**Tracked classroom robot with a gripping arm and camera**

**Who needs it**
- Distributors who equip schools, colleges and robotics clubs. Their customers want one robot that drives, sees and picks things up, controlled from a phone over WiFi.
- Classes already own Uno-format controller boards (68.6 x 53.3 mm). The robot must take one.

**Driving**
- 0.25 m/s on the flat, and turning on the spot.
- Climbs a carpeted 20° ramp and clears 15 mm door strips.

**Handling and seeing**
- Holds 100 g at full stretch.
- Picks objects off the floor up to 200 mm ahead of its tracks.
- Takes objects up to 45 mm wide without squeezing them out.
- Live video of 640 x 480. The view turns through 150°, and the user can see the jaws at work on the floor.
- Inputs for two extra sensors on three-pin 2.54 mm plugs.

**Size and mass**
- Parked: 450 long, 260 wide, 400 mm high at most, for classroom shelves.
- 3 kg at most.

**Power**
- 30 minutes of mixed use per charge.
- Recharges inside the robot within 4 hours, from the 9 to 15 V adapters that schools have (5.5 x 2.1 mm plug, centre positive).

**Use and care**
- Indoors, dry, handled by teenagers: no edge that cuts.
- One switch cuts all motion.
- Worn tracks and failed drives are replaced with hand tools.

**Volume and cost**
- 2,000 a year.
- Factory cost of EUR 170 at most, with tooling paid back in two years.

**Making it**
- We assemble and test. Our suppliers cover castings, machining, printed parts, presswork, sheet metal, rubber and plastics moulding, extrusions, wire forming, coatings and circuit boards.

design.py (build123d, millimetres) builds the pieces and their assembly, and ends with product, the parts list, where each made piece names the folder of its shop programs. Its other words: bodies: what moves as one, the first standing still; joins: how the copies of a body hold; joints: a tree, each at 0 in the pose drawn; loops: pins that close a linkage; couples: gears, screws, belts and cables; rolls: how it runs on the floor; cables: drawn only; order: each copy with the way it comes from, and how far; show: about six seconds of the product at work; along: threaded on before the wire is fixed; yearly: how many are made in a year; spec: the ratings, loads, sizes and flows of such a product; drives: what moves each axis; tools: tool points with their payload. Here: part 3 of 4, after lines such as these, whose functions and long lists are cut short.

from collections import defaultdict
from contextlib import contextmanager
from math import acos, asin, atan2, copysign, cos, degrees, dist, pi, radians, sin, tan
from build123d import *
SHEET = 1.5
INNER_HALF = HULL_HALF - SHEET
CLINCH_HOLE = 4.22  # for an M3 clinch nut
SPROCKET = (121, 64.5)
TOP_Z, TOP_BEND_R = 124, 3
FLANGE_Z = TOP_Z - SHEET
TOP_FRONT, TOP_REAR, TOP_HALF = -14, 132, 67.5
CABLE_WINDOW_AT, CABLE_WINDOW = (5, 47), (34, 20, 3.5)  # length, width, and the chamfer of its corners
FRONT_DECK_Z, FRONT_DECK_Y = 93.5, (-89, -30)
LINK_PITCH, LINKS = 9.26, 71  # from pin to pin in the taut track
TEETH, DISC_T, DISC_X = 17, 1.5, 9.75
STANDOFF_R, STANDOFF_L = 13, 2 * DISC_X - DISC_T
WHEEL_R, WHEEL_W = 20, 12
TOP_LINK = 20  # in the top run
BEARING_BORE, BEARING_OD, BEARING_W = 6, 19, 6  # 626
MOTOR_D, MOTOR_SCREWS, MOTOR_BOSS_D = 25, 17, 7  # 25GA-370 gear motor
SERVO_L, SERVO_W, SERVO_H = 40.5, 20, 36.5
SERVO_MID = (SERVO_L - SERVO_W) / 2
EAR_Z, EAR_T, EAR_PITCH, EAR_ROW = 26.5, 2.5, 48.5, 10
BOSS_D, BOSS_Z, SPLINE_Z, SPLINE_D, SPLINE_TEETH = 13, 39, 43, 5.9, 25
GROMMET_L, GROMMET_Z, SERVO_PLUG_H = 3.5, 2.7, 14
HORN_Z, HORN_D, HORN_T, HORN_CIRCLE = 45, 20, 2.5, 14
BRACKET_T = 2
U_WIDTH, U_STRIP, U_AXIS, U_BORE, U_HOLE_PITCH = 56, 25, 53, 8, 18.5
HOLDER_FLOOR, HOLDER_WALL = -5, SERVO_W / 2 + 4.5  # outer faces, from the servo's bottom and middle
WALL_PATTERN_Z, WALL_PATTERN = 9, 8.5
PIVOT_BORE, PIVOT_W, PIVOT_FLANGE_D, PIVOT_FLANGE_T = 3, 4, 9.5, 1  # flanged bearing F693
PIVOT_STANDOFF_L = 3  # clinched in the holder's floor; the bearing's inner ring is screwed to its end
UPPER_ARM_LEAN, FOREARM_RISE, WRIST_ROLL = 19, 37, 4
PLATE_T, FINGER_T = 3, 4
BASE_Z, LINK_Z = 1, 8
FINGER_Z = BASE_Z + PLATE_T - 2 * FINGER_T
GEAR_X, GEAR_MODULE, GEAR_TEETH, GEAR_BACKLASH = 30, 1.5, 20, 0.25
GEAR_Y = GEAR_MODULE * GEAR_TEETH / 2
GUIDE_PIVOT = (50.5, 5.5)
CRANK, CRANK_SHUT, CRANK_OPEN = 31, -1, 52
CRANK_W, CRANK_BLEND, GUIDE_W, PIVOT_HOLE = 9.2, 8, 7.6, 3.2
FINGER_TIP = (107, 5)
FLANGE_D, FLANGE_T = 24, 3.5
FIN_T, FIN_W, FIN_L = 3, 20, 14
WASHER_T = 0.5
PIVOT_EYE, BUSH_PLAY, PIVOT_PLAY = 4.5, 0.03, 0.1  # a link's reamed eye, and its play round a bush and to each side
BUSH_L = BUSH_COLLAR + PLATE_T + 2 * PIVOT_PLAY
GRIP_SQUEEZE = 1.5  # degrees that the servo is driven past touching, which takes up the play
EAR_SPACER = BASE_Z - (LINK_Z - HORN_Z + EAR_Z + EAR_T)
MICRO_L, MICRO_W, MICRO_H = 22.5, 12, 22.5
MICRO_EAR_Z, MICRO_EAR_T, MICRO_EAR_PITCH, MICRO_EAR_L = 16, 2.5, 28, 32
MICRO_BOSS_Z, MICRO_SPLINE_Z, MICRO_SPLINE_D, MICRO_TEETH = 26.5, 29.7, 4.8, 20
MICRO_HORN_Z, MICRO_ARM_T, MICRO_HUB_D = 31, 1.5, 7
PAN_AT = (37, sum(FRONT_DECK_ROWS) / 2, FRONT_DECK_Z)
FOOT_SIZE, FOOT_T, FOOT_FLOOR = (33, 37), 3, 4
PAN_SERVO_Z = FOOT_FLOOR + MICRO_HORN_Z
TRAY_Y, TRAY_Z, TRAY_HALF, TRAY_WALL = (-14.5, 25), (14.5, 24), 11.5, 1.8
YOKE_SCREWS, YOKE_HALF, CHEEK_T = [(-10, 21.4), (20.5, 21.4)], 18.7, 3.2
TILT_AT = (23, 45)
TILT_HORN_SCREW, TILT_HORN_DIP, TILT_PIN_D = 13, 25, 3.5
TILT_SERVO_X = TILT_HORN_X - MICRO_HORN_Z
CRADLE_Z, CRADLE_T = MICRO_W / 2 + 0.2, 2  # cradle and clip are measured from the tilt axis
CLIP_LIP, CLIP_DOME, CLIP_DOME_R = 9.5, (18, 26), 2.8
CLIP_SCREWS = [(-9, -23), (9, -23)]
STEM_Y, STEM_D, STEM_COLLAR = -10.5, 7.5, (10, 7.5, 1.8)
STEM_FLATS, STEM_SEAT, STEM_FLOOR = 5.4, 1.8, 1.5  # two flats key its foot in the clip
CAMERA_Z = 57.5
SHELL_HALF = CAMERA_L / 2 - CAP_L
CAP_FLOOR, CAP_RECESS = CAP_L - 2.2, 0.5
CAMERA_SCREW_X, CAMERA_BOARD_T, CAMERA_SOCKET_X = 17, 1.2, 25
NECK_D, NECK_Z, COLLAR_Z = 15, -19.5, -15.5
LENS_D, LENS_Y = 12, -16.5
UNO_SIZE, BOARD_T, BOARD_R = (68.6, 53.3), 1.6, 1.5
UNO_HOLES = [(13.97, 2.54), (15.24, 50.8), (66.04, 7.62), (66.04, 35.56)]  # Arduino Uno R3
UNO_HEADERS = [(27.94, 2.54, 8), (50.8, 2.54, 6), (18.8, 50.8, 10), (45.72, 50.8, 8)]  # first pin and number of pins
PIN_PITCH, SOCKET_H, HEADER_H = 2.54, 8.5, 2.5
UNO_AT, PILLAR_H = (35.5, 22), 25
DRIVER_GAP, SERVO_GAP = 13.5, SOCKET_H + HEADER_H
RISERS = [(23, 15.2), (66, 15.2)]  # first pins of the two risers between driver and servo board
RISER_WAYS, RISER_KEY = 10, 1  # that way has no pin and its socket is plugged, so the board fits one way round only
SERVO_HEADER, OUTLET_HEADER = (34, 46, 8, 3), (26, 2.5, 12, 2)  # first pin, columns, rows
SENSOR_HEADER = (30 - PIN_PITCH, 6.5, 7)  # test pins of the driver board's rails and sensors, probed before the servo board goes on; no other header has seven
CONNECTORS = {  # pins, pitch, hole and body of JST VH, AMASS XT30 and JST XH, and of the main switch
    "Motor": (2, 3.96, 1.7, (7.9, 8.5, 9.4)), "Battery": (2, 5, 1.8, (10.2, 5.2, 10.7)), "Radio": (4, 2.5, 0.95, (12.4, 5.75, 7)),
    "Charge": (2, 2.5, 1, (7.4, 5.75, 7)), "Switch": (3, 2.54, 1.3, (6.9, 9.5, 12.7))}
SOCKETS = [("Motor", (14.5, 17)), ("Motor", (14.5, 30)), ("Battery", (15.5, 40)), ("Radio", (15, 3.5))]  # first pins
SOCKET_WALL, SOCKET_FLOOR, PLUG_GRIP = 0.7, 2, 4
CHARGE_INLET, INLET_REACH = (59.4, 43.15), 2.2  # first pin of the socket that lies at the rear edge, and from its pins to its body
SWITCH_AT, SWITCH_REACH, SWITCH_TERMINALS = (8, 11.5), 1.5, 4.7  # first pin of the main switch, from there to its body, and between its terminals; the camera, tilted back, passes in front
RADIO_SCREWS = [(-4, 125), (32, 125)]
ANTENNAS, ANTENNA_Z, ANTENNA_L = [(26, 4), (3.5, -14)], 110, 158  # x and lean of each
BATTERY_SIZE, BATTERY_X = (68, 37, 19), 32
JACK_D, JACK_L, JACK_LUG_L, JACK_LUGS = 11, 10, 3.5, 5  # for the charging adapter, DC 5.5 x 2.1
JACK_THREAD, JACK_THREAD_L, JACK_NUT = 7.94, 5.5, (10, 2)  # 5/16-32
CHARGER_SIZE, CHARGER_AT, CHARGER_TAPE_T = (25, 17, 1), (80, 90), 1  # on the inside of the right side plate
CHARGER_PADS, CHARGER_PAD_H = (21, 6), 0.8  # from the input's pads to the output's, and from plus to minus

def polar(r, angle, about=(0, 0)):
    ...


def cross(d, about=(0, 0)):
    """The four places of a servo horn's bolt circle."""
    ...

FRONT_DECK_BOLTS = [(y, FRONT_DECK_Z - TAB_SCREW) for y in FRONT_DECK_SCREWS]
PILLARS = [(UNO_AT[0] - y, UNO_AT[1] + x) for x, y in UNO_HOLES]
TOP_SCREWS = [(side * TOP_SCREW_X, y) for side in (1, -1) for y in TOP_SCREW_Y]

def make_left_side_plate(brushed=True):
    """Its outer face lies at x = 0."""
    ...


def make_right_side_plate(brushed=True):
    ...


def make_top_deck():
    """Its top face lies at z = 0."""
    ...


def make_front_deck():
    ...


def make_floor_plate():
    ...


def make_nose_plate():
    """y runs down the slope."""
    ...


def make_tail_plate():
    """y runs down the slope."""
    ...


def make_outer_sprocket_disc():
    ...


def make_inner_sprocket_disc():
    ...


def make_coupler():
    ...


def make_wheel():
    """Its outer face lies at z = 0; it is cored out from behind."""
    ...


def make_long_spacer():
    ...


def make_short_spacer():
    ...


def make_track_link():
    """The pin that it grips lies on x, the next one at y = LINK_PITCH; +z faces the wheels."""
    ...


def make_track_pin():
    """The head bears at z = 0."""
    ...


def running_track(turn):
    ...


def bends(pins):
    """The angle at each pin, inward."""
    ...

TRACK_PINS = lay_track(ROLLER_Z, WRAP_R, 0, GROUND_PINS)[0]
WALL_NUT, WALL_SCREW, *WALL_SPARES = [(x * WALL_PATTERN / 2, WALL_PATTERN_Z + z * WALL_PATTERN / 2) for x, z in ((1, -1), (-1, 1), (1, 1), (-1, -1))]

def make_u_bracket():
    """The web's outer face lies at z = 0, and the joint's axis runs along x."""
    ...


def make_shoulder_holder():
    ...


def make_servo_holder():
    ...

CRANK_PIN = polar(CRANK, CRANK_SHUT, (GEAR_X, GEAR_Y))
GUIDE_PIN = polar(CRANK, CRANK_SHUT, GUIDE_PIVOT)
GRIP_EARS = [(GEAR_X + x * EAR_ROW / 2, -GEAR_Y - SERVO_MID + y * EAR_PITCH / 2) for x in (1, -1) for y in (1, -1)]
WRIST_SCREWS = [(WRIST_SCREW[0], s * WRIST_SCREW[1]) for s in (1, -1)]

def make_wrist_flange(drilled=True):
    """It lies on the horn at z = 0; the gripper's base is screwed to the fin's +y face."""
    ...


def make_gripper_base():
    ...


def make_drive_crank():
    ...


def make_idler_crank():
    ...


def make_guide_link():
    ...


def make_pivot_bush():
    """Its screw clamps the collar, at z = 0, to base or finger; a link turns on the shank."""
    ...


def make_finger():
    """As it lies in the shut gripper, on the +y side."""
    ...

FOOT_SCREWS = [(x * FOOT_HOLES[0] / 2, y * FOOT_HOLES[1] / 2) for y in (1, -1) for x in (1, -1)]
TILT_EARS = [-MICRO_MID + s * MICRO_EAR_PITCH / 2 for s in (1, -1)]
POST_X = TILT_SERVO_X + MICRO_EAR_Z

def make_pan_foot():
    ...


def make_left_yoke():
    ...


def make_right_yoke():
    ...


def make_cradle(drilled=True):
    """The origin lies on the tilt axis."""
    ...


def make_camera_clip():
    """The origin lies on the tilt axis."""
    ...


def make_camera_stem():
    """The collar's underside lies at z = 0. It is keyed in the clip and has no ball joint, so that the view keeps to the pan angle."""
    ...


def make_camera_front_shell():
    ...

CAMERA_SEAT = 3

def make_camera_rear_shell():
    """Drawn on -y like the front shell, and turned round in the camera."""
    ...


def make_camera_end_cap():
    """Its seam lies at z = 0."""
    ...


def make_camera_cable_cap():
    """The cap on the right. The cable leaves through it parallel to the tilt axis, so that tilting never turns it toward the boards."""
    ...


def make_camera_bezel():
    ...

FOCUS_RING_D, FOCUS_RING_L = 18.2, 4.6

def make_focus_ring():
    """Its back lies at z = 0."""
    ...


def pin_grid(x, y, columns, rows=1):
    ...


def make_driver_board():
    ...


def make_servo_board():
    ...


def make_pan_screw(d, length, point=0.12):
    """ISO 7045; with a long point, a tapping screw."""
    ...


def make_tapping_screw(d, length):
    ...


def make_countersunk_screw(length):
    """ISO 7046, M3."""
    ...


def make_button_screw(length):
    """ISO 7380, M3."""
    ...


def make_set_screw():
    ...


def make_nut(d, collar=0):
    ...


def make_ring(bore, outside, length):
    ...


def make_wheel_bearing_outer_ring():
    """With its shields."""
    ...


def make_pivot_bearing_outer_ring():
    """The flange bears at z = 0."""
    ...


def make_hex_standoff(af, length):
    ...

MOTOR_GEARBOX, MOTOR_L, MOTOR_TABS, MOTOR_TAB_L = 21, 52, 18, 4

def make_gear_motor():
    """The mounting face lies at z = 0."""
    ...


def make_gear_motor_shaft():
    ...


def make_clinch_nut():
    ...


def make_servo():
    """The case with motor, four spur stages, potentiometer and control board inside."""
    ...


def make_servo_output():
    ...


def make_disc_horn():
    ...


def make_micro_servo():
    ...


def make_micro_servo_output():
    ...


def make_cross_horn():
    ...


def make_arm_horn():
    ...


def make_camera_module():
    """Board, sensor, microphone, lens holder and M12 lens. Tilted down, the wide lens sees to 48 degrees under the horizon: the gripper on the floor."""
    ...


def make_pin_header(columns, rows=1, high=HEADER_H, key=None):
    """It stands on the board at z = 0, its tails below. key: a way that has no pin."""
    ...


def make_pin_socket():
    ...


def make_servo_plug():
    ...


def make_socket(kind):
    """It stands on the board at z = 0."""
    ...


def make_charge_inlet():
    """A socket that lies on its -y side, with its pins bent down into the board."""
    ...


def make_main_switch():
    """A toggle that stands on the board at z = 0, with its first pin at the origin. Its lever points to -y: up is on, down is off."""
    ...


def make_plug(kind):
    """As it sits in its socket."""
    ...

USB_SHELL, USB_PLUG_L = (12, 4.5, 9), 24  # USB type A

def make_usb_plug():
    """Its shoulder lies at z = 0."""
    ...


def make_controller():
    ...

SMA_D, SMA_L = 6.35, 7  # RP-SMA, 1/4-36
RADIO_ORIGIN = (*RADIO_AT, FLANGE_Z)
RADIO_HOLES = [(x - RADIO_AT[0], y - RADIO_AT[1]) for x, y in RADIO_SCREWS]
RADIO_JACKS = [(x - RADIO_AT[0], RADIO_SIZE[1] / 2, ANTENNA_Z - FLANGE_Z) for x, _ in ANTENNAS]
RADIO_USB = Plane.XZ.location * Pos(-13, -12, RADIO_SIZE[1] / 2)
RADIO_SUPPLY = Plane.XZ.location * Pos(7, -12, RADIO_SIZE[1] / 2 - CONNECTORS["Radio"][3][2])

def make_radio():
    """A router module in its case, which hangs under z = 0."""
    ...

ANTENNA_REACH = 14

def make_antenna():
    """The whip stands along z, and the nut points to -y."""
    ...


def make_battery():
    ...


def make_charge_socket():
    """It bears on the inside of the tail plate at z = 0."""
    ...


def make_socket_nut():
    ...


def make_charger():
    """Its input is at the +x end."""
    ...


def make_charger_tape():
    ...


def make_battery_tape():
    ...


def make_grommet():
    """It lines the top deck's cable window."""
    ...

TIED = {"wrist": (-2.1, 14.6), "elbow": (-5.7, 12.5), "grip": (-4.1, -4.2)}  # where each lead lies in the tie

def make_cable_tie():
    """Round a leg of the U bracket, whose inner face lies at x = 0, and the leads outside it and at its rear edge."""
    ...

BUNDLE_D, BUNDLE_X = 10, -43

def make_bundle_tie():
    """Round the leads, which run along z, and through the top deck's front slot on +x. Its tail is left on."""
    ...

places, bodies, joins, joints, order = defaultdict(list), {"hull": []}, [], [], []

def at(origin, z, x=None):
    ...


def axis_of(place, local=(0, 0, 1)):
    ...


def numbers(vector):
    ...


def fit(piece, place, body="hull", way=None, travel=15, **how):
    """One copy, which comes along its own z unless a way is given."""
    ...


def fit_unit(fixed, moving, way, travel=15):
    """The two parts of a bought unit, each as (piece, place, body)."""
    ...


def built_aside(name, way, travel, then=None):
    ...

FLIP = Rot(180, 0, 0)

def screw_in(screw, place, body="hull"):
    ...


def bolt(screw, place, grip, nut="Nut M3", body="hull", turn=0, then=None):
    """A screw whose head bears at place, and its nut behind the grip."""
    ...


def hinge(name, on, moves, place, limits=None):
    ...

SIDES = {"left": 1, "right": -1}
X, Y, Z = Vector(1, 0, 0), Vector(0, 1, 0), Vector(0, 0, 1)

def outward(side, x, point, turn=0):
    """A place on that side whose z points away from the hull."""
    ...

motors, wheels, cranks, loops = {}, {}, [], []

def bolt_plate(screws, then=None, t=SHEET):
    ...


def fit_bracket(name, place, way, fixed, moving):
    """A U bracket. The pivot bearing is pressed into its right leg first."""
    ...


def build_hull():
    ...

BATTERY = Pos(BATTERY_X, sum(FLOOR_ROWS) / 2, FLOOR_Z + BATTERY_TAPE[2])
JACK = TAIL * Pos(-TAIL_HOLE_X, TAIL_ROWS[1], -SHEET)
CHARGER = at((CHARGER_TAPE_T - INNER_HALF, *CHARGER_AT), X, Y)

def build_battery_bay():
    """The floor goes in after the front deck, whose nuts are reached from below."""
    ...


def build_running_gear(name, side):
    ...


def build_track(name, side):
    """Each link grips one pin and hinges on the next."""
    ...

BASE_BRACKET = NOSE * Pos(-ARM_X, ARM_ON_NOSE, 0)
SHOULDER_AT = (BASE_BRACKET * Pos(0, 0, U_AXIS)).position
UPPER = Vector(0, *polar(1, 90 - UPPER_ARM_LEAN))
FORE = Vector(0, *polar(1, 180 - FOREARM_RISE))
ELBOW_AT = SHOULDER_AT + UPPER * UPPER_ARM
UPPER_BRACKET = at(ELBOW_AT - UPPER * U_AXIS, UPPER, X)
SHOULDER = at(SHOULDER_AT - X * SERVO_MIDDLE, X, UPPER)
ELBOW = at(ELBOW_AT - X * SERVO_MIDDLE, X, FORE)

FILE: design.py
WALLS = ELBOW * Pos(SERVO_MID, -HOLDER_WALL, WALL_PATTERN_Z)  # where the two holders of the forearm meet
WRIST = at((WALLS * Pos(-WALL_PATTERN_Z, -HOLDER_WALL, SERVO_MID)).position, FORE, -X)
WRIST_HORN = WRIST * Rot(0, 0, 90 + WRIST_ROLL)  # its y is the gripper's z
HAND = WRIST_HORN * at((0, 0, HORN_Z), (0, 1, 0), (0, 0, 1))
GRIP = HAND * Pos(GEAR_X, -GEAR_Y, LINK_Z - HORN_Z) * Rot(0, 0, -90)
DRIVE_CRANK = HAND * Pos(GEAR_X, -GEAR_Y, LINK_Z) * Rot(0, 0, -CRANK_SHUT)


def mount_servo(joint, place, case, output, horn, ears, way, piece="Servo"):
    """A standard servo on a holder's tabs, and the disc horn on its spline."""
    motors[joint] = fit_unit((piece, place, case), (f"{piece} output", horn, output), way, 25)
    for x, y in ears:
        bolt("Screw M3x8", place * Pos(SERVO_MID + x * EAR_PITCH / 2, y * EAR_ROW / 2, EAR_Z + EAR_T), EAR_T + BRACKET_T, body=case, turn=30, then=way * 12 if y * axis_of(place, (0, 1, 0)).dot(way) > 0 else axis_of(place, (x * 12, 0, 0)))
    fit("Disc horn", horn, output, travel=5)


def fit_holder(piece, servo, body):
    holder_copy = fit(piece, servo * Pos(SERVO_MID, 0, 0), body)
    standoff = fit("Clinch standoff M3", servo * Pos(0, 0, HOLDER_FLOOR + BRACKET_T) * FLIP, body, axis_of(servo))
    joins.append([standoff, holder_copy, "press"])
    return holder_copy


def close_joint(servo, horn, fixed, moving):
    """Screws the bracket's one leg to the horn, and the bearing in the other to the holder's standoff."""
    screw_in("Screw M3x6", horn * Pos(0, 0, HORN_Z), fixed)
    for point in cross(HORN_CIRCLE)[1::2]:
        screw_in("Screw M3x5", horn * Pos(*point, HORN_Z + BRACKET_T), fixed)
    screw_in("Screw M3x8", servo * Pos(0, 0, HORN_Z + BRACKET_T - U_WIDTH - PIVOT_FLANGE_T) * FLIP, moving)


def build_gripper():
    """Each pivot is a bush, drawn tight by a screw of class 8.8."""
    fit("Gripper base", HAND * Pos(0, 0, BASE_Z), "hand")
    down, base_top, top = -axis_of(HAND), BASE_Z + PLATE_T, BASE_Z + PLATE_T + BUSH_L
    horn = DRIVE_CRANK * Pos(0, 0, -HORN_Z)
    for point in GRIP_EARS:
        screw_in("Screw M3x20", HAND * Pos(*point, base_top), "hand")
        fit("Servo spacer", HAND * Pos(*point, BASE_Z) * FLIP, "hand", travel=18)
    motors["grip"] = fit_unit(("Servo", GRIP, "hand"), ("Servo output", horn, "drive crank"), down, 15)
    for point in GRIP_EARS:
        fit("Nut M3", HAND * Pos(*point, BASE_Z - EAR_SPACER - EAR_T) * FLIP, "hand", travel=5.8, then=axis_of(HAND, (copysign(10, point[0] - GEAR_X), 0, 0)))
    fit("Disc horn", horn, "drive crank")
    cranks.append(fit("Drive crank", DRIVE_CRANK * Pos(0, 0, PLATE_T) * FLIP, "drive crank", -down))
    screw_in("Screw M3x6", DRIVE_CRANK, "drive crank")
    for point in cross(HORN_CIRCLE)[::2]:
        fit("Washer M3", DRIVE_CRANK * Pos(*point, PLATE_T), "drive crank")
        screw_in("Screw M3x6", DRIVE_CRANK * Pos(*point, PLATE_T + WASHER_T), "drive crank")
    idler = HAND * Pos(GEAR_X, GEAR_Y, LINK_Z)
    fit("Pivot bush", idler * Pos(0, 0, base_top - LINK_Z), "hand")
    cranks.append(fit("Idler crank", idler * Rot(0, 0, CRANK_SHUT), "idler crank"))
    bolt("Screw M3x16", idler * Pos(0, 0, top - LINK_Z), top - BASE_Z, "Lock nut M3", "hand")
    hinge("grip", "hand", "drive crank", DRIVE_CRANK * FLIP, [-GRIP_SQUEEZE, CRANK_OPEN - CRANK_SHUT])
    hinge("idler crank", "hand", "idler crank", idler * FLIP)
    low = FINGER_Z - BUSH_L + PIVOT_PLAY
    for name, s, crank_body in (("upper", -1, "drive crank"), ("lower", 1, "idler crank")):
        finger, guide, under = f"{name} finger", f"{name} guide", f"{name} rear guide"
        on = lambda point, z: HAND * Pos(point[0], s * point[1], z)
        fit("Pivot bush", on(CRANK_PIN, base_top), finger, down, 5)
        with built_aside(finger, axis_of(HAND, (1, 0, 0)), 30):
            for z in (FINGER_Z, FINGER_Z + FINGER_T):
                fit("Finger", HAND * Pos(0, 0, z) if s > 0 else HAND * Pos(0, 0, z + FINGER_T) * FLIP, finger, -down)
            bolt("Screw M3x12", on(FINGER_TIP, base_top), 2 * FINGER_T, body=finger)
        bolt("Screw M3x20", on(CRANK_PIN, top), top - FINGER_Z, "Lock nut M3", finger)
        for point, body in ((GUIDE_PIVOT, "hand"), (GUIDE_PIN, finger)):
            fit("Pivot bush", on(point, base_top), body)
        fit("Guide link", on(GUIDE_PIVOT, LINK_Z) * Rot(0, 0, s * CRANK_SHUT), guide)
        for point, body in ((GUIDE_PIVOT, "hand"), (GUIDE_PIN, finger)):
            screw_in("Screw M3x30", on(point, top), body)
        fit("Guide spacer", on(GUIDE_PIVOT, BASE_Z) * FLIP, "hand", travel=18)
        for point, body in ((GUIDE_PIVOT, "hand"), (GUIDE_PIN, finger)):
            fit("Pivot bush", on(point, FINGER_Z) * FLIP, body)
        fit("Guide link", on(GUIDE_PIVOT, low) * Rot(0, 0, s * CRANK_SHUT), under, down)
        for point, body in ((GUIDE_PIVOT, "hand"), (GUIDE_PIN, finger)):
            fit("Lock nut M3", on(point, low - PIVOT_PLAY) * FLIP, body)
        hinge(finger, crank_body, finger, on(CRANK_PIN, 0))
        for body in (guide, under):
            hinge(body, "hand", body, on(GUIDE_PIVOT, 0))
            loops.append({"between": [body, finger], "at": numbers(on(GUIDE_PIN, 0).position), "axis": numbers(axis_of(HAND))})


def build_arm():
    shoulder_horn = at(SHOULDER.position, X, axis_of(BASE_BRACKET))
    elbow_horn = at(ELBOW.position, X, UPPER)
    with built_aside("upper arm", axis_of(BASE_BRACKET), 40):
        fit_holder("Shoulder holder", SHOULDER, "upper arm")
        bracket = fit_bracket("upper bracket", UPPER_BRACKET, UPPER, "upper arm", "forearm")
        for point in cross(HORN_CIRCLE)[2:]:
            bolt("Screw M3x8", UPPER_BRACKET * Pos(*point, -BRACKET_T) * FLIP, 2 * BRACKET_T, body="upper arm")
        bolt("Screw M3x8", UPPER_BRACKET * Pos(HORN_CIRCLE / 2, 0, BRACKET_T), 2 * BRACKET_T, body="upper arm", then=X * 15)  # turned round for the driver
        mount_servo("shoulder", SHOULDER, "upper arm", "hull", shoulder_horn, [(1, 1), (-1, -1)], axis_of(SHOULDER, (0, 1, 0)), "Shoulder servo")
    motors["shoulder"].reverse()
    close_joint(SHOULDER, shoulder_horn, "hull", "upper arm")
    with built_aside("forearm", UPPER, 45):
        holders = [ELBOW * Pos(SERVO_MID, 0, 0), WRIST * Pos(SERVO_MID, 0, 0) * Rot(0, 0, 180)]
        names = [fit_holder("Servo holder", ELBOW, "forearm"), fit("Servo holder", holders[1], "forearm", axis_of(WRIST, (0, -1, 0)))]
        on_wall = lambda place, hole: place * at((hole[0], BRACKET_T - HOLDER_WALL, hole[1]), Y)
        for place, name in zip(holders, names):  # wall to wall, each holder's screw meets the other's nut
            joins.append([fit("Clinch nut M3", on_wall(place, WALL_NUT), "forearm"), name, "press"])
        for place in holders:
            screw_in("Button screw M3x6", on_wall(place, WALL_SCREW), "forearm")
        mount_servo("elbow", ELBOW, "forearm", "upper arm", elbow_horn, [(1, 1), (-1, -1)], axis_of(ELBOW, (0, 1, 0)))
        mount_servo("wrist", WRIST, "forearm", "hand", WRIST_HORN, [(-1, -1), (1, 1)], axis_of(WRIST, (0, -1, 0)))
        screw_in("Screw M3x6", WRIST_HORN * Pos(0, 0, HORN_Z), "hand")
        fit("Wrist flange", WRIST_HORN * Pos(0, 0, HORN_Z), "hand")
        for point in cross(HORN_CIRCLE)[1::2]:
            screw_in("Screw M3x6", WRIST_HORN * Pos(*point, HORN_Z + FLANGE_T), "hand")
    motors["elbow"].reverse()
    close_joint(ELBOW, elbow_horn, "upper arm", "forearm")
    with built_aside("gripper", FORE, 20):
        build_gripper()
    for point in WRIST_SCREWS:
        bolt("Screw M3x10", HAND * Pos(*point, BASE_Z + PLATE_T), PLATE_T + FIN_T, body="hand")
    joins.append([fit("Cable tie", TIE, "upper arm", in_place="tied"), bracket, "tie"])
    hinge("shoulder", "hull", "upper arm", at(SHOULDER_AT, X), [-40, 140])
    hinge("elbow", "upper arm", "forearm", at(ELBOW_AT, X), [-80, 90])  # just past straight, where the wrist's holder stays 1.8 off the bracket's leg, and short of the gripper meeting the upper arm
    hinge("wrist", "forearm", "hand", WRIST * Pos(0, 0, HORN_Z), [-90, 90])


TIE = UPPER_BRACKET * Pos(BRACKET_T - U_WIDTH / 2, 0, 24)
BUNDLE = at((BUNDLE_X, TOP_FRONT - BUNDLE_D / 2, TOP_Z - SHEET / 2), X, Y)  # where the four leads of the arm are tied to the top deck
PAN = Pos(PAN_AT)
TILT = PAN * Pos(0, *TILT_AT)
CAMERA = TILT * Pos(0, STEM_Y, CAMERA_Z)
PAN_SERVO = PAN * at((0, 0, PAN_SERVO_Z), -Z, Y)
TILT_SERVO = TILT * at((TILT_SERVO_X, 0, 0), X, -Y)
TILT_HORN = TILT_SERVO * Rot(0, 0, TILT_HORN_DIP)


def build_camera():
    front = fit("Camera front shell", CAMERA, "camera")
    joins.append([fit("Camera bezel", CAMERA, "camera", -Y), front, "glue"])
    module = fit("Camera module", CAMERA, "camera", Y, 20)
    fit("Cable stop", CAMERA * at((-SHELL_HALF - CAP_FLOOR, 0, 0), X), "camera", -X)  # crimped on the cable behind its cap, as strain relief
    fit("Camera stem", CAMERA * Pos(0, 0, COLLAR_Z), "camera", Y)
    fit("Camera rear shell", CAMERA * Rot(0, 0, 180), "camera", Y)
    for s, cap in ((1, "Camera end cap"), (-1, "Camera cable cap")):
        screw_in("Tapping screw 2.2x9.5", CAMERA * at((s * CAMERA_SCREW_X, CAMERA_SEAT, 0), Y), "camera")
        joins.append([fit(cap, CAMERA * at((s * SHELL_HALF, 0, 0), X * s, Y), "camera"), front, "glue"])
    joins.append([fit("Focus ring", CAMERA * at((0, LENS_Y - 1 + FOCUS_RING_L, 0), -Y), "camera"), module, "glue"])
    fit("Camera clip", TILT, "camera", -Z)
    screw_in("Tapping screw 2.2x9.5", TILT * Pos(0, STEM_Y, CLIP_DOME[1] - STEM_SEAT - STEM_FLOOR) * FLIP, "camera")
    fit("Cradle", TILT, "camera", -Z)
    for point in CLIP_SCREWS:
        screw_in("Tapping screw 2.2x9.5", TILT * Pos(*point, CRADLE_Z) * FLIP, "camera")
    motors["tilt"] = fit_unit(("Micro servo", TILT_SERVO, "camera"), ("Micro servo output", TILT_HORN, "yoke"), -Z, 15)[::-1]
    for y in TILT_EARS:
        screw_in("Tapping screw 2.2x6.5", TILT * at((POST_X + MICRO_EAR_T, y, 0), X), "camera")

def build_head():
    with built_aside("front deck", Z, 20):
        with built_aside("head", Z, 20):
            fit("Left yoke", PAN, "yoke")
            motors["pan"] = fit_unit(("Micro servo", PAN_SERVO, "yoke"), ("Micro servo output", PAN_SERVO, "hull"), -X)[::-1]
            with built_aside("camera", -X, 10):
                build_camera()
            fit("Right yoke", PAN, "yoke", -X)
            for point in YOKE_SCREWS:
                screw_in("Tapping screw 2.2x16", PAN * at((TRAY_HALF, *point), X), "yoke")
            fit("Arm horn", TILT_HORN, "yoke")
            screw_in("Screw M2x6", TILT_HORN * Pos(0, 0, MICRO_HORN_Z), "yoke")
            screw_in("Tapping screw 2.2x6.5", TILT_HORN * Pos(TILT_HORN_SCREW, 0, MICRO_HORN_Z), "yoke")
            fit("Cross horn", PAN_SERVO)
            fit("Pan foot", PAN, way=-Z)
            screw_in("Screw M2x8", PAN * Pos(0, 0, FOOT_FLOOR - 1.8) * FLIP)
        fit("Front deck", Pos(0, 0, FRONT_DECK_Z), way=-Z)
        for point in FOOT_SCREWS[:2]:
            fit("Washer M2.5", PAN * Pos(*point, FOOT_T), way=X * copysign(1, point[0]))
            bolt("Screw M2.5x8", PAN * Pos(*point, -SHEET) * FLIP, SHEET + FOOT_T + WASHER_T, "Nut M2.5", then=X * copysign(12, point[0]))
        for point in FOOT_SCREWS[2:]:
            screw_in("Tapping screw 2.9x9.5", PAN * Pos(*point, -SHEET) * FLIP)
    bolt_plate(FRONT_DECK_BOLTS, then=Vector(0, 50, -4))
    hinge("pan", "hull", "yoke", PAN, [-90, 90])
    hinge("tilt", "yoke", "camera", TILT * at((0, 0, 0), -X), [-10, 55])  # short of the pan servo below and of the boards behind, at any pan angle


UNO = at((*UNO_AT, TOP_Z + PILLAR_H), Z, Y)
DRIVER = UNO * Pos(0, 0, BOARD_T + DRIVER_GAP)
SERVO_BOARD = DRIVER * Pos(0, 0, BOARD_T + SERVO_GAP)
PLUGS = [SERVO_BOARD * Pos(*point, BOARD_T + HEADER_H) for point in pin_grid(*SERVO_HEADER[:2], 6)]
OUTLETS = [DRIVER * Pos(*point, BOARD_T) * Rot(0, 0, 90) for _, point in SOCKETS]
INLET = DRIVER * at((CHARGE_INLET[0] + INLET_REACH, CHARGE_INLET[1], BOARD_T + CONNECTORS["Charge"][3][1] / 2), X, Y)
RADIO = Pos(RADIO_ORIGIN)


def solder(piece, place, board):
    name = fit(piece, place, travel=5)
    joins.append([name, board, "solder"])
    return name


def build_electrics():
    """Plugs and stacked boards hold by their contacts and latches, and pull off by hand: "press" stands for that."""
    with built_aside("top deck", Z, 30):
        deck = fit("Top deck", Pos(0, 0, TOP_Z))
        joins.append([fit("Grommet", Pos(*CABLE_WINDOW_AT, TOP_Z), travel=5), deck, "snap"])
        for point in PILLARS:
            fit("Pillar", Pos(*point, TOP_Z))
            screw_in("Screw M3x8", Pos(*point, FLANGE_Z) * FLIP)
        radio = fit("Radio module", RADIO, way=-Z)
        joins.append([fit("USB plug", RADIO * RADIO_USB), radio, "press"])
        joins.append([fit("Radio plug", RADIO * RADIO_SUPPLY), radio, "press"])
        for point in RADIO_SCREWS:
            screw_in("Screw M3x6", Pos(*point, TOP_Z))
    for point in TOP_SCREWS:
        screw_in("Countersunk screw M3x6", Pos(*point, TOP_Z))
    uno = fit("Controller", UNO)
    for point in (UNO_HOLES[0], *UNO_HOLES[2:]):
        screw_in("Screw M3x8", UNO * Pos(*point, BOARD_T))
    with built_aside("driver board", Z, 10):
        board = fit("Driver board", DRIVER)
        for x, y, count in UNO_HEADERS:
            joins.append([solder(f"Stacking header {count}", DRIVER * Pos(x, y, 0) * FLIP, board), uno, "press"])
        sockets = [solder("Riser socket", DRIVER * Pos(*point, BOARD_T) * Rot(0, 0, 90), board) for point in RISERS]
        solder("Sensor header", DRIVER * Pos(*SENSOR_HEADER[:2], BOARD_T), board)
        outlets = [solder(f"{kind} socket", place, board) for (kind, _), place in zip(SOCKETS, OUTLETS)]
        inlet = fit("Charge inlet", INLET, way=Z, travel=5)
        joins.append([inlet, board, "solder"])
        solder("Main switch", DRIVER * Pos(*SWITCH_AT, BOARD_T), board)
    for (kind, _), place, socket in zip(SOCKETS, OUTLETS, outlets):
        joins.append([fit(f"{kind} plug", place), socket, "press"])
    joins.append([fit("Charge plug", INLET), inlet, "press"])
    with built_aside("servo board", Z, 10):
        board = fit("Servo board", SERVO_BOARD)
        for point, socket in zip(RISERS, sockets):
            joins.append([solder("Riser header", SERVO_BOARD * Pos(*point, 0) * Rot(0, 0, 90) * FLIP, board), socket, "press"])
        header = solder("Servo header", SERVO_BOARD * Pos(*SERVO_HEADER[:2], BOARD_T), board)
        solder("Outlet header", SERVO_BOARD * Pos(*OUTLET_HEADER[:2], BOARD_T), board)
    for place in PLUGS:
        joins.append([fit("Servo plug", place, travel=8), header, "press"])
    for (_, lean), jack in zip(ANTENNAS, RADIO_JACKS):
        fit("Antenna", RADIO * Pos(jack) * Pos(0, ANTENNA_REACH, 0) * Rot(0, lean, 0), way=Y)


build_hull()
build_head()
build_battery_bay()
for side_name, sign in SIDES.items():
    build_running_gear(side_name, sign)
for side_name, sign in SIDES.items():
    build_track(side_name, sign)
build_electrics()
build_arm()
joins.append([fit("Bundle tie", BUNDLE, in_place="tied"), "Top deck-1", "linked"])


# ---------------------------------------------------------------- cables
SERVO_CORES, PAIR, RADIO_CORES = ("#f07818", "#c82818", "#4a2018"), ("#b01820", "#161616"), ("#161616", "#b01820", "#e0c020", "#e8e8e8")
CORE_D, MOTOR_WIRE_D, BATTERY_WIRE_D, USB_CABLE_D = 1.3, 1.6, 2.4, 3.4
HANK_Z, HANK_R = 114, 7


def end(body, place, point, way, across, pitch):
    """Where a lead leaves a part: its middle, its heading, and the step from core to core."""
    return body, (place * Pos(point)).position, axis_of(place, way), axis_of(place, across) * pitch


def lead(colours, d, start, route, finish):
    """Cores side by side. route: points, and names of the body that carries the points after them."""
    stations, body = [start[:2]], start[0]
    for item in route:
        if isinstance(item, str):
            body = item
        else:
            stations.append((body, Vector(item)))
    stations.append(finish[:2])
    chords = [b[1] - a[1] for a, b in zip(stations, stations[1:])]
    ways = [start[2], *[(a / a.length ** 2 + b / b.length ** 2).normalized() for a, b in zip(chords, chords[1:])], -finish[2]]
    sides = [start[3]]
    for way in ways[1:]:
        sides.append((sides[-1] - way * sides[-1].dot(way)).normalized())
    twist = degrees(atan2(sides[-1].cross(finish[3]).dot(ways[-1]), sides[-1].dot(finish[3])))
    sides = [side.rotate(Axis((0, 0, 0), way), twist * k / (len(ways) - 1)) * d for k, (side, way) in enumerate(zip(sides, ways))]
    sides[0], sides[-1] = start[3], finish[3]
    offsets = [k - (len(colours) - 1) / 2 for k in range(len(colours))]
    return [{"d": d, "finish": f"{colour} plastic", "through": [[body, numbers(point + side * offset), numbers(way)] for (body, point), side, way in zip(stations, sides, ways)]}
            for colour, offset in zip(colours, offsets)]


def servo_lead(k, start, route):
    """It arches over the servo board into plug k."""
    plug = end("hull", PLUGS[k], (0, PIN_PITCH, SERVO_PLUG_H), (0, 0, 1), (0, 1, 0), PIN_PITCH)
    arch = [(plug[1].X, y + dy * k, z + dz * k) for y, z, dy, dz in ((14, 188, -1, 1.3), (30, 198, -0.4, 1.35), (47.5, 203, 1.6, 1.25))]
    return lead(SERVO_CORES, CORE_D, start, [*route, *arch], plug)


def grommet(body, servo):
    return end(body, servo, (-SERVO_W / 2 - GROMMET_L, 0, GROMMET_Z), (-1, 0, 0), (0, 1, 0), CORE_D)


def tied(name):
    """Down through the tie on the upper arm."""
    return [(TIE * Pos(*TIED[name], z)).position for z in (2.5, -2.5)]


def bundled(angle):
    """Through the tie on the top deck."""
    y, z = polar(BUNDLE_D / 2 - 2.5, angle)
    return [BUNDLE.position + Vector(x, y, z) for x in (-4, 3)]


def hank(y, far):
    """What a lead is longer than its way hangs in a loop behind the tie, out to x = far."""
    return [(-29, y, HANK_Z + HANK_R), *[(x, y - 1, z) for x, z in (polar(HANK_R, angle, (far - HANK_R, HANK_Z)) for angle in (90, 30, -30, -90))],
            *[(x, y - 9, z) for x, z in (polar(HANK_R + 2, angle, (-29, HANK_Z + 2)) for angle in (-90, -140))], (-38, y - 12, 121), (-38, y - 9, 132)]


def plug_end(kind, place):
    count, pitch, _, (_, _, high) = CONNECTORS[kind]
    return end("hull", place, ((count - 1) * pitch / 2, 0, high + PLUG_GRIP), (0, 0, 1), (1, 0, 0), pitch)


def charger_end(side):
    return end("hull", CHARGER, (side * CHARGER_PADS[0] / 2, 0, CHARGER_SIZE[2] + CHARGER_PAD_H), (0, 0, 1), (0, 1, 0), CHARGER_PADS[1])


def motor_lead(side, plug, route):
    tabs = end("hull", outward(side, INNER_HALF, SPROCKET, 90), (0, 0, -MOTOR_L - MOTOR_TAB_L), (0, 0, -1), (1, 0, 0), MOTOR_TABS)
    return lead(PAIR, MOTOR_WIRE_D, plug_end("Motor", plug), route, tabs)


# Supply: a 2S pack of 7.4 V and 20 A, by 16 AWG and XT30 to the driver board, through a 20 A fuse and two 40 A transistors of 5 milliohm in series.
#   The main switch on that board's left edge turns both off, which cuts every drive.
#   7.4 V   two DRV8874 bridges on the driver board, with their own dead time; 20 AWG pairs to the track motors. Each limits its motor to 3.4 A and reports
#           the current to the controller, which stops a track that draws over 2.5 A for a second. No encoders, no brakes.
#           The controller takes 0.1 A at its VIN pin, behind a diode, so that its USB socket feeds nothing else.
#   5 V     5 A converter on the driver board: radio 0.4 A by the four-core lead, which also carries the serial link; camera 0.12 A from the radio by its USB cable;
#           by a riser, pan and tilt, 0.7 A each stalled, and the two sensor ports at the end of the servo header. In all 1.9 A.
#   6 V A   5 A converter on the servo board: shoulder and wrist, 2.5 A each stalled.
#   6 V B   5 A converter on the servo board: elbow and grip, 2.5 A each stalled.
# With all eight motors stalled the pack gives 6.8 + 0.1 + (5 x 1.9 + 6 x 10) / (7.4 x 0.9) = 17.3 A, for a second; climbing with a load in the gripper, 8 A.
# The converters stop under 6 V, and the bridges with them. The pack has one lead only, and stays plugged in.
#   Charge  any adapter of 9 to 15 V and 1.5 A, centre plus, at the socket in the tail plate; by a 22 AWG pair to the charger (1 A up to 8.4 V, under three hours),
#           whose input diode keeps the socket dead and blocks a reversed adapter; by a second pair and JST XH to the driver board, and through a 2 A fuse
#           at the pack's terminal, ahead of the main switch.
# Each servo has its driver and potentiometer inside, and a three-core lead of 22 AWG with supply, return and the controller's pulse.
# Between their two ties the arm's leads loop past the shoulder's axis: 214 mm or more, where the ties come 202 apart at most.
# The shoulder's lead passes under the base bracket's leg, and is drawn round it as the arm goes down; its slack lies in a bight behind the bracket
# The wrist's and the elbow's leads have their slack behind the elbow, and meet the bracket's leg only at the tie, 20 mm below where the wrist's holder closes on it.
# The camera's cable leaves by the right end cap, parallel to the tilt axis and above the boards, and hangs free in a loop on the head's right.
cables = [
    *servo_lead(0, grommet("upper arm", SHOULDER), [
        (-56, -151, 90), (-63, -150, 92), "hull", (-68, -136, 102), (-65, -117, 103), (-52, -108, 99), (-38, -106, 98), (-30, -97, 99),
        (-36, -88, 102), (-50, -85, 107), (-58, -73, 114), (-57, -52, 119), (-56, -29, 120), *bundled(-135),
        (-31, -21, 124), (-25, -18, 134), (-24, -7, 147), (-24, 6, 165), (-20, 12, 180)]),
    *servo_lead(1, grommet("forearm", WRIST), [
        (-10, -101, 215), (-23, -74, 205), "upper arm", (-56, -101, 187), (-61, -107, 181), *tied("wrist"), (-63, -117, 158), (-67, -135, 138), (-69, -146, 122), (-70, -143, 109),
        "hull", (-69, -128, 108), (-60, -105, 117), (-55, -80, 122), (-59, -52, 124), (-58, -27, 123), *bundled(-45), *hank(-20, -14), (-40, -14, 145), (-37, 0, 163), (-27, 11, 180)]),
    *servo_lead(2, grommet("forearm", ELBOW), [
        (-49, -97, 193), "upper arm", (-67, -90, 180), (-72, -97, 184), (-68, -106, 184), *tied("elbow"), (-68, -124, 159), (-70, -141, 139), (-73, -151, 122), (-74, -147, 108),
        "hull", (-73, -130, 110), (-63, -106, 121), (-59, -80, 126), (-62, -52, 127), (-60, -25, 126), *bundled(45), *hank(-18, -4), (-45, -13, 144), (-42, 0, 163), (-29, 11, 182)]),
    *servo_lead(3, grommet("hand", GRIP), [
        (-71, -158, 265), (-73, -150, 262), (-81, -125, 257), "forearm", (-94, -100, 247), (-97, -95, 235), (-96, -104, 225), "upper arm", (-85, -117, 214), (-67, -129, 200), *tied("grip"),
        (-68, -139, 160), (-68, -153, 138), (-70, -157, 122), (-77, -148, 113), "hull", (-76, -130, 115), (-60, -104, 125), (-52, -78, 128), (-55, -52, 129), (-56, -29, 127), *bundled(135),
        (-33, -20, 130), (-31, -15, 141), (-33, -4, 156), (-31, 6, 172), (-22, 10, 185)]),
    *servo_lead(4, end("yoke", PAN_SERVO, (MICRO_L - MICRO_W / 2, 0, GROMMET_Z), (1, 0, 0), (0, 1, 0), CORE_D), [
        (28, -31, 126), (15, -25, 129), "hull", (-5, -24, 142), (-28, -24, 152), (-46, -19, 158), (-49, -9, 169), (-36, 3, 180)]),
    *servo_lead(5, end("camera", TILT_SERVO, (-MICRO_W / 2, 0, GROMMET_Z), (-1, 0, 0), (0, 1, 0), CORE_D), [
        (29, -18, 137), "hull", (42, -10, 136), (47, 2, 137), (36, 10, 136), (15, 8, 135), (-5, 7, 138), (-18, 9, 152), (-21, 12, 172), (-16, 11, 186)]),
    *lead(["#161616"], USB_CABLE_D, end("camera", CAMERA, (-CAMERA_SOCKET_X, 0, 0), (-1, 0, 0), (0, 1, 0), 1), [
        (8, -46, 196), (3, -46, 196), (-3, -45, 195), (-14, -39, 183), "hull", (-7, -32, 138), (-5, -31, 135), (2, -26, 129), (10, 2, 141), (-3, 7, 158), (-15, 0, 163), (-21, -13, 156), (-13, -23, 140), (-2, -24, 122), (2, -14, 110), (1, 6, 108)],
        end("hull", RADIO * RADIO_USB, (0, 0, USB_PLUG_L), (0, 0, 1), (1, 0, 0), 1)),
    *lead(PAIR[::-1], BATTERY_WIRE_D, plug_end("Battery", OUTLETS[2]), [
        (-12, 37, 192), (-22, 39, 197), (-34, 44, 188), (-30, 45, 158), (-22, 47, 141), (-10, 47, 134), (-5, 46, 120), (-12, 31, 91), (-18, -20, 74), (-21, -60, 64)],
        end("hull", BATTERY, (-BATTERY_SIZE[0] / 2, 0, BATTERY_SIZE[2] / 2), (-1, 0, 0), (0, 1, 0), BATTERY_WIRE_D)),
    *lead(PAIR, CORE_D, end("hull", JACK, (0, 0, -JACK_L - JACK_LUG_L), (0, 0, -1), (0, 1, 0), JACK_LUGS), [
        (-48, 139, 67), (-38, 139, 72), (-32, 133, 81), (-33, 112, 88), (-48, 94, 90)], charger_end(1)),
    *lead(PAIR, CORE_D, charger_end(-1), [
        (-45, 68, 92), (-16, 61, 101), (-4, 55, 113), (-2, 53, 123), (-3, 57, 130), (-7, 72, 131), (-9, 96, 135), (-9, 110, 150), (-9, 107, 165)], plug_end("Charge", INLET)),
    *motor_lead(1, OUTLETS[0], [
        (14, 41, 186), (5, 47, 186), (-8, 49, 184), (-20, 52, 181), (-24, 58, 168), (-23, 63, 151), (-13, 64, 142), (3, 59, 138), (10, 53, 131), (11, 51, 120), (11, 62, 98), (8, 82, 80), (4, 102, 71)]),
    *motor_lead(-1, OUTLETS[1], [(1, 33, 186), (-10, 29, 187), (-23, 32, 180), (-27, 44, 165), (-25, 55, 148), (-10, 56, 138), (2, 52, 131), (5, 51, 120), (4, 62, 98), (-1, 82, 78), (-1, 104, 66)]),
    *lead(RADIO_CORES, CORE_D, plug_end("Radio", OUTLETS[3]), [
        (27, 40, 185), (19, 46, 191), (4, 49, 191), (-10, 49, 189), (-23, 53, 186), (-29, 62, 171), (-27, 70, 152), (-14, 72, 141), (5, 66, 140), (15, 55, 135), (17, 48, 124), (18, 54, 112), (21, 68, 110)], plug_end("Radio", RADIO * RADIO_SUPPLY)),
]


def copies(piece, shape):
    return [place * shape for place in places[piece]]


if __name__ == "__main__":
    assembly = Compound(children=[
        *copies("Left side plate", make_left_side_plate()),  # Left side plate
        *copies("Right side plate", make_right_side_plate()),  # Right side plate
        *copies("Top deck", make_top_deck()),  # Top deck
        *copies("Front deck", make_front_deck()),  # Front deck
        *copies("Floor plate", make_floor_plate()),  # Floor plate
        *copies("Nose plate", make_nose_plate()),  # Nose plate
        *copies("Tail plate", make_tail_plate()),  # Tail plate
        *copies("Outer sprocket disc", make_outer_sprocket_disc()),  # Outer sprocket disc
        *copies("Inner sprocket disc", make_inner_sprocket_disc()),  # Inner sprocket disc
        *copies("Coupler", make_coupler()),  # Coupler
        *copies("Wheel", make_wheel()),  # Wheel
        *copies("Long spacer", make_long_spacer()),  # Long spacer
        *copies("Short spacer", make_short_spacer()),  # Short spacer
        *copies("Track link", make_track_link()),  # Track link
        *copies("Track pin", make_track_pin()),  # Track pin
        *copies("U bracket", make_u_bracket()),  # U bracket
        *copies("Shoulder holder", make_shoulder_holder()),  # Shoulder holder
        *copies("Servo holder", make_servo_holder()),  # Servo holder
        *copies("Wrist flange", make_wrist_flange()),  # Wrist flange
        *copies("Gripper base", make_gripper_base()),  # Gripper base
        *copies("Drive crank", make_drive_crank()),  # Drive crank
        *copies("Idler crank", make_idler_crank()),  # Idler crank
        *copies("Guide link", make_guide_link()),  # Guide link
        *copies("Finger", make_finger()),  # Finger
        *copies("Pivot bush", make_pivot_bush()),  # Pivot bush
        *copies("Pan foot", make_pan_foot()),  # Pan foot
        *copies("Left yoke", make_left_yoke()),  # Left yoke
        *copies("Right yoke", make_right_yoke()),  # Right yoke
        *copies("Cradle", make_cradle()),  # Cradle
        *copies("Camera clip", make_camera_clip()),  # Camera clip
        *copies("Camera stem", make_camera_stem()),  # Camera stem
        *copies("Camera front shell", make_camera_front_shell()),  # Camera front shell
        *copies("Camera rear shell", make_camera_rear_shell()),  # Camera rear shell
        *copies("Camera end cap", make_camera_end_cap()),  # Camera end cap
        *copies("Camera cable cap", make_camera_cable_cap()),  # Camera cable cap
        *copies("Camera bezel", make_camera_bezel()),  # Camera bezel
        *copies("Focus ring", make_focus_ring()),  # Focus ring
        *copies("Driver board", make_driver_board()),  # Driver board
        *copies("Servo board", make_servo_board()),  # Servo board
        *copies("Screw M2x6", make_pan_screw(2, 6)),  # Screw M2x6
        *copies("Screw M2x8", make_pan_screw(2, 8)),  # Screw M2x8
        *copies("Screw M2.5x8", make_pan_screw(2.5, 8)),  # Screw M2.5x8
        *copies("Screw M3x5", make_pan_screw(3, 5)),  # Screw M3x5
        *copies("Screw M3x6", make_pan_screw(3, 6)),  # Screw M3x6
        *copies("Screw M3x8", make_pan_screw(3, 8)),  # Screw M3x8
        *copies("Screw M3x10", make_pan_screw(3, 10)),  # Screw M3x10
        *copies("Screw M3x12", make_pan_screw(3, 12)),  # Screw M3x12
        *copies("Screw M3x16", make_pan_screw(3, 16)),  # Screw M3x16
        *copies("Screw M3x20", make_pan_screw(3, 20)),  # Screw M3x20
        *copies("Screw M3x30", make_pan_screw(3, 30)),  # Screw M3x30
        *copies("Screw M4x8", make_pan_screw(4, 8)),  # Screw M4x8
        *copies("Screw M6x40", make_pan_screw(6, 40)),  # Screw M6x40
        *copies("Tapping screw 2.2x6.5", make_tapping_screw(2.2, 6.5)),  # Tapping screw 2.2x6.5
        *copies("Tapping screw 2.2x9.5", make_tapping_screw(2.2, 9.5)),  # Tapping screw 2.2x9.5
        *copies("Tapping screw 2.2x16", make_tapping_screw(2.2, 16)),  # Tapping screw 2.2x16
        *copies("Tapping screw 2.9x9.5", make_tapping_screw(2.9, 9.5)),  # Tapping screw 2.9x9.5
        *copies("Button screw M3x6", make_button_screw(6)),  # Button screw M3x6
        *copies("Countersunk screw M3x6", make_countersunk_screw(6)),  # Countersunk screw M3x6
        *copies("Set screw", make_set_screw()),  # Set screw
        *copies("Nut M2.5", make_nut(2.5)),  # Nut M2.5
        *copies("Nut M3", make_nut(3)),  # Nut M3
        *copies("Washer M2.5", make_ring(2.7, 6, WASHER_T)),  # Washer M2.5
        *copies("Washer M3", make_ring(PIVOT_HOLE, 7, WASHER_T)),  # Washer M3
        *copies("Lock nut M3", make_nut(3, collar=1.6)),  # Lock nut M3
        *copies("Lock nut M6", make_nut(6, collar=1.8)),  # Lock nut M6
        *copies("Clinch nut M3", make_clinch_nut()),  # Clinch nut M3
        *copies("Clinch standoff M3", make_ring(3, CLINCH_HOLE, PIVOT_STANDOFF_L)),  # Clinch standoff M3
        *copies("Wheel bearing inner ring", make_ring(BEARING_BORE, 10.2, BEARING_W)),  # Wheel bearing inner ring
        *copies("Wheel bearing outer ring", make_wheel_bearing_outer_ring()),  # Wheel bearing outer ring
        *copies("Pivot bearing inner ring", make_ring(PIVOT_BORE, 5, PIVOT_W)),  # Pivot bearing inner ring
        *copies("Pivot bearing outer ring", make_pivot_bearing_outer_ring()),  # Pivot bearing outer ring
        *copies("Guide spacer", make_ring(PIVOT_HOLE, 7, BASE_Z - FINGER_Z)),  # Guide spacer
        *copies("Servo spacer", make_ring(PIVOT_HOLE, 6, EAR_SPACER)),  # Servo spacer
        *copies("Brass standoff", make_hex_standoff(4.7, STANDOFF_L)),  # Brass standoff
        *copies("Pillar", make_hex_standoff(6, PILLAR_H)),  # Pillar
        *copies("Gear motor", make_gear_motor()),  # Gear motor
        *copies("Gear motor shaft", make_gear_motor_shaft()),  # Gear motor shaft
        *copies("Shoulder servo", make_servo()),  # Shoulder servo
        *copies("Shoulder servo output", make_servo_output()),  # Shoulder servo output
        *copies("Servo", make_servo()),  # Servo
        *copies("Servo output", make_servo_output()),  # Servo output
        *copies("Disc horn", make_disc_horn()),  # Disc horn
        *copies("Micro servo", make_micro_servo()),  # Micro servo
        *copies("Micro servo output", make_micro_servo_output()),  # Micro servo output
        *copies("Cross horn", make_cross_horn()),  # Cross horn
        *copies("Arm horn", make_arm_horn()),  # Arm horn
        *copies("Camera module", make_camera_module()),  # Camera module
        *copies("Controller", make_controller()),  # Controller
        *copies("Radio module", make_radio()),  # Radio module
        *copies("Antenna", make_antenna()),  # Antenna
        *copies("Battery", make_battery()),  # Battery
        *copies("Battery tape", make_battery_tape()),  # Battery tape
        *copies("Charge socket", make_charge_socket()),  # Charge socket
        *copies("Socket nut", make_socket_nut()),  # Socket nut
        *copies("Charger", make_charger()),  # Charger
        *copies("Charger tape", make_charger_tape()),  # Charger tape
        *copies("Grommet", make_grommet()),  # Grommet
        *copies("Cable stop", make_ring(USB_CABLE_D, 6, 2.5)),  # Cable stop
        *copies("Cable tie", make_cable_tie()),  # Cable tie
        *copies("Bundle tie", make_bundle_tie()),  # Bundle tie
        *copies("Stacking header 6", make_pin_header(6, high=DRIVER_GAP - SOCKET_H)),  # Stacking header 6
        *copies("Stacking header 8", make_pin_header(8, high=DRIVER_GAP - SOCKET_H)),  # Stacking header 8
        *copies("Stacking header 10", make_pin_header(10, high=DRIVER_GAP - SOCKET_H)),  # Stacking header 10
        *copies("Riser socket", make_pin_socket()),  # Riser socket
        *copies("Riser header", make_pin_header(RISER_WAYS, key=RISER_KEY)),  # Riser header
        *copies("Servo header", make_pin_header(*SERVO_HEADER[2:])),  # Servo header
        *copies("Outlet header", make_pin_header(*OUTLET_HEADER[2:])),  # Outlet header
        *copies("Sensor header", make_pin_header(SENSOR_HEADER[2])),  # Sensor header
        *copies("Servo plug", make_servo_plug()),  # Servo plug
        *copies("Motor socket", make_socket("Motor")),  # Motor socket
        *copies("Motor plug", make_plug("Motor")),  # Motor plug
        *copies("Battery socket", make_socket("Battery")),  # Battery socket
        *copies("Battery plug", make_plug("Battery")),  # Battery plug
        *copies("Radio socket", make_socket("Radio")),  # Radio socket
        *copies("Radio plug", make_plug("Radio")),  # Radio plug
        *copies("Charge inlet", make_charge_inlet()),  # Charge inlet
        *copies("Charge plug", make_plug("Charge")),  # Charge plug
        *copies("Main switch", make_main_switch()),  # Main switch
        *copies("USB plug", make_usb_plug()),  # USB plug
    ])

BLACK = "#1b1b1f plastic"
STEEL = "stainless steel 304", "stainless steel"
BLACK_ALUMINIUM = "aluminium 5052-H32", "black anodised"
BLACK_ABS = "ABS", "#222127 plastic"
GEAR_MOTOR = "gear motor 25GA-370, 34:1, 6 to 12 V, 3.3 A stalled at 7.4 V"
SHOULDER_SERVO = "servo HD-1501MG, standard case, metal gears, 6 V, 1.66 N m and 2.5 A stalled, with a lead of 360"
SERVO = "servo MG996R, metal gears, 6 V, 1.1 N m and 2.5 A stalled, with a lead of 570"
MICRO_SERVO = "micro servo SG90, 5 V, 0.18 N m and 0.7 A stalled, with a lead of 250"
PITCHES = {2: 0.4, 3: 0.5, 4: 0.7, SMA_D: 0.706, JACK_THREAD: 0.794}


def made(name, material, finish):
    return {name: {"folder": name.lower().replace(" ", "_"), "material": material, "finish": finish}}


def bought(name, finish=None, **more):
    return {"bought": name, **({"finish": finish} if finish else {}), **more}


def thread(d, start, end, male=False):
    return {"male": male, "d": d, "pitch": PITCHES[d], "from": start, "to": end}


def driven(pitches):
    mm, turn = pitches * LINK_PITCH, pitches * 360 / TEETH
    move = {"roll": mm, **{wheel: degrees(mm / WHEEL_R) for wheel in wheels if "middle" not in wheel}}
    changes = [now - drawn for now, drawn in zip(bends(running_track(turn) if turn else TRACK_PINS), bends(TRACK_PINS))]
    for name in SIDES:
        move |= {f"{name} track": turn, **{f"{name} pin {k}": change for k, change in enumerate(changes) if k != TOP_LINK}}
    return {joint: round(value, 4) for joint, value in move.items()}


def driving(thirds):
    return [{"move": driven(k / 3), "seconds": 0.06, "steady": True} for k in thirds]


product = {
    "name": "WiFi tank robot with a four-servo arm and a pan-tilt camera",
    "yearly": 2000,
    "pieces": {
        **made("Left side plate", *STEEL),
        **made("Right side plate", *STEEL),
        **made("Top deck", *STEEL),
        **made("Front deck", *STEEL),
        **made("Floor plate", *STEEL),
        **made("Nose plate", *STEEL),
        **made("Tail plate", *STEEL),
        **made("Outer sprocket disc", *STEEL),
        **made("Inner sprocket disc", *STEEL),
        **made("Coupler", "aluminium 6061-T6", "aluminium"),
        **made("Wheel", "acetal (POM)", BLACK),
        **made("Long spacer", "PA6", "#d9d4bd plastic"),
        **made("Short spacer", "PA6", "#d9d4bd plastic"),
        **made("Track link", "acetal (POM)", "#26272c plastic"),
        **made("Track pin", "stainless steel 304", "stainless steel"),
        **made("U bracket", *BLACK_ALUMINIUM),
        **made("Shoulder holder", *BLACK_ALUMINIUM),
        **made("Servo holder", *BLACK_ALUMINIUM),
        **made("Wrist flange", "PA6-GF30", BLACK),
        **made("Gripper base", *BLACK_ALUMINIUM),
        **made("Drive crank", *BLACK_ALUMINIUM),
        **made("Idler crank", *BLACK_ALUMINIUM),
        **made("Guide link", *BLACK_ALUMINIUM),
        **made("Finger", *BLACK_ALUMINIUM),
        **made("Pivot bush", "free-cutting steel 11SMnPb30", "blackened steel"),
        **made("Pan foot", *BLACK_ABS),
        **made("Left yoke", *BLACK_ABS),
        **made("Right yoke", *BLACK_ABS),
        **made("Cradle", *BLACK_ABS),
        **made("Camera clip", *BLACK_ABS),
        **made("Camera stem", *BLACK_ABS),
        **made("Camera front shell", *BLACK_ABS),
        **made("Camera rear shell", *BLACK_ABS),
        **made("Camera end cap", *BLACK_ABS),
        **made("Camera cable cap", *BLACK_ABS),
        **made("Camera bezel", "ABS", "chrome"),
        **made("Focus ring", "ABS", "chrome"),
        **made("Driver board", "FR4", "black plastic"),
        **made("Servo board", "FR4", "black plastic"),
        "Screw M2x6": bought("ISO7045 M2x6"),
        "Screw M2x8": bought("ISO7045 M2x8"),
        "Screw M2.5x8": bought("ISO7045 M2.5x8"),
        "Screw M3x5": bought("ISO7045 M3x5"),
        "Screw M3x6": bought("ISO7045 M3x6"),
        "Screw M3x8": bought("ISO7045 M3x8"),
        "Screw M3x10": bought("ISO7045 M3x10"),
        "Screw M3x12": bought("ISO7045 M3x12"),
        "Screw M3x16": bought("ISO7045 M3x16"),
        "Screw M3x20": bought("ISO7045 M3x20"),
        "Screw M3x30": bought("ISO7045 M3x30"),
        "Screw M4x8": bought("ISO7045 M4x8"),
        "Screw M6x40": bought("ISO7045 M6x40"),
        "Tapping screw 2.2x6.5": bought("TAPPING 2.2x6.5"),
        "Tapping screw 2.2x9.5": bought("TAPPING 2.2x9.5"),
        "Tapping screw 2.2x16": bought("TAPPING 2.2x16"),
        "Tapping screw 2.9x9.5": bought("TAPPING 2.9x9.5"),
        "Button screw M3x6": bought("ISO7380 M3x6"),
        "Countersunk screw M3x6": bought("countersunk screw ISO 7046 M3x6", "zinc steel", material="steel", threads=[thread(3, (0, 0, -1.65), (0, 0, -6), male=True)]),
        "Set screw": bought("ISO4026 M3x4"),
        "Nut M2.5": bought("ISO4032 M2.5"),
        "Nut M3": bought("ISO4032 M3"),
        "Washer M2.5": bought("ISO7089 M2.5"),
        "Washer M3": bought("ISO7089 M3"),
        "Lock nut M3": bought("ISO10511 M3"),
        "Lock nut M6": bought("ISO7040 M6"),
        "Clinch nut M3": bought("CLINCH M3", "hardened stainless steel", material="hardened stainless steel"),  # the kind for stainless sheet to 90 HRB (PEM SP-M3-1)
        "Clinch standoff M3": bought("STANDOFF M3x3"),
        "Wheel bearing inner ring": bought("BEARING 626"),
        "Wheel bearing outer ring": bought("BEARING 626"),
        "Pivot bearing inner ring": bought("flanged ball bearing F693ZZ 3x8x4", "steel", material="steel"),
        "Pivot bearing outer ring": bought("flanged ball bearing F693ZZ 3x8x4", "steel", material="steel"),
        "Guide spacer": bought("aluminium spacer 3.2x7x5", "black anodised", material="aluminium 6061-T6"),
        "Servo spacer": bought("nylon spacer 3.2x6x9", BLACK, material="PA6"),
        "Brass standoff": bought("brass hexagon standoff M3x18", "brass", material="brass C360", threads=[thread(3, (0, 0, 0), (0, 0, STANDOFF_L))]),
        "Pillar": bought("nylon hexagon standoff M3x25", "white plastic", material="PA6", threads=[thread(3, (0, 0, 0), (0, 0, PILLAR_H))]),
        "Gear motor": bought(GEAR_MOTOR, "zinc steel", grams=88, threads=[thread(3, (s * MOTOR_SCREWS / 2, 0, 0), (s * MOTOR_SCREWS / 2, 0, -6)) for s in (1, -1)]),
        "Gear motor shaft": bought(GEAR_MOTOR, "steel", material="steel", grams=2),
        "Shoulder servo": bought(SHOULDER_SERVO, "#2a2a30 plastic", grams=61),
        "Shoulder servo output": bought(SHOULDER_SERVO, "brass", material="brass C360", grams=2, threads=[thread(3, (0, 0, SPLINE_Z), (0, 0, SPLINE_Z - 6))]),

        "Servo": bought(SERVO, "#2a2a30 plastic", grams=53),
        "Servo output": bought(SERVO, "brass", material="brass C360", grams=2, threads=[thread(3, (0, 0, SPLINE_Z), (0, 0, SPLINE_Z - 6))]),
        "Disc horn": bought("aluminium disc horn, 25-tooth spline", "black paint", material="aluminium 6061-T6", threads=[thread(3, (*p, HORN_Z), (*p, HORN_Z - HORN_T)) for p in cross(HORN_CIRCLE)]),
        "Micro servo": bought(MICRO_SERVO, "#1440d0 plastic", grams=8.8),
        "Micro servo output": bought(MICRO_SERVO, "white plastic", material="acetal (POM)", grams=0.2, threads=[thread(2, (0, 0, MICRO_SPLINE_Z), (0, 0, MICRO_SPLINE_Z - 6))]),
        "Cross horn": bought("micro servo cross horn, 20-tooth spline", "white plastic", material="PA6"),
        "Arm horn": bought("micro servo arm horn, 20-tooth spline", "white plastic", material="PA6"),
        "Camera module": bought("USB camera module 640 x 480 with M12 lens of 95 x 76 degrees and microphone, 5 V 0.6 W", "black plastic", grams=6),
        "Controller": bought("Arduino Uno R3 controller board, 5 V 0.3 W", "#141c26 plastic", grams=25),
        "Radio module": bought("WiFi router module 2.4 GHz with USB host and serial port, 5 V 2 W", BLACK, grams=45, threads=[thread(3, (*p, 0), (*p, -6)) for p in RADIO_HOLES] + [thread(SMA_D, (x, y + SMA_L, z), (x, y, z), male=True) for x, y, z in RADIO_JACKS]),
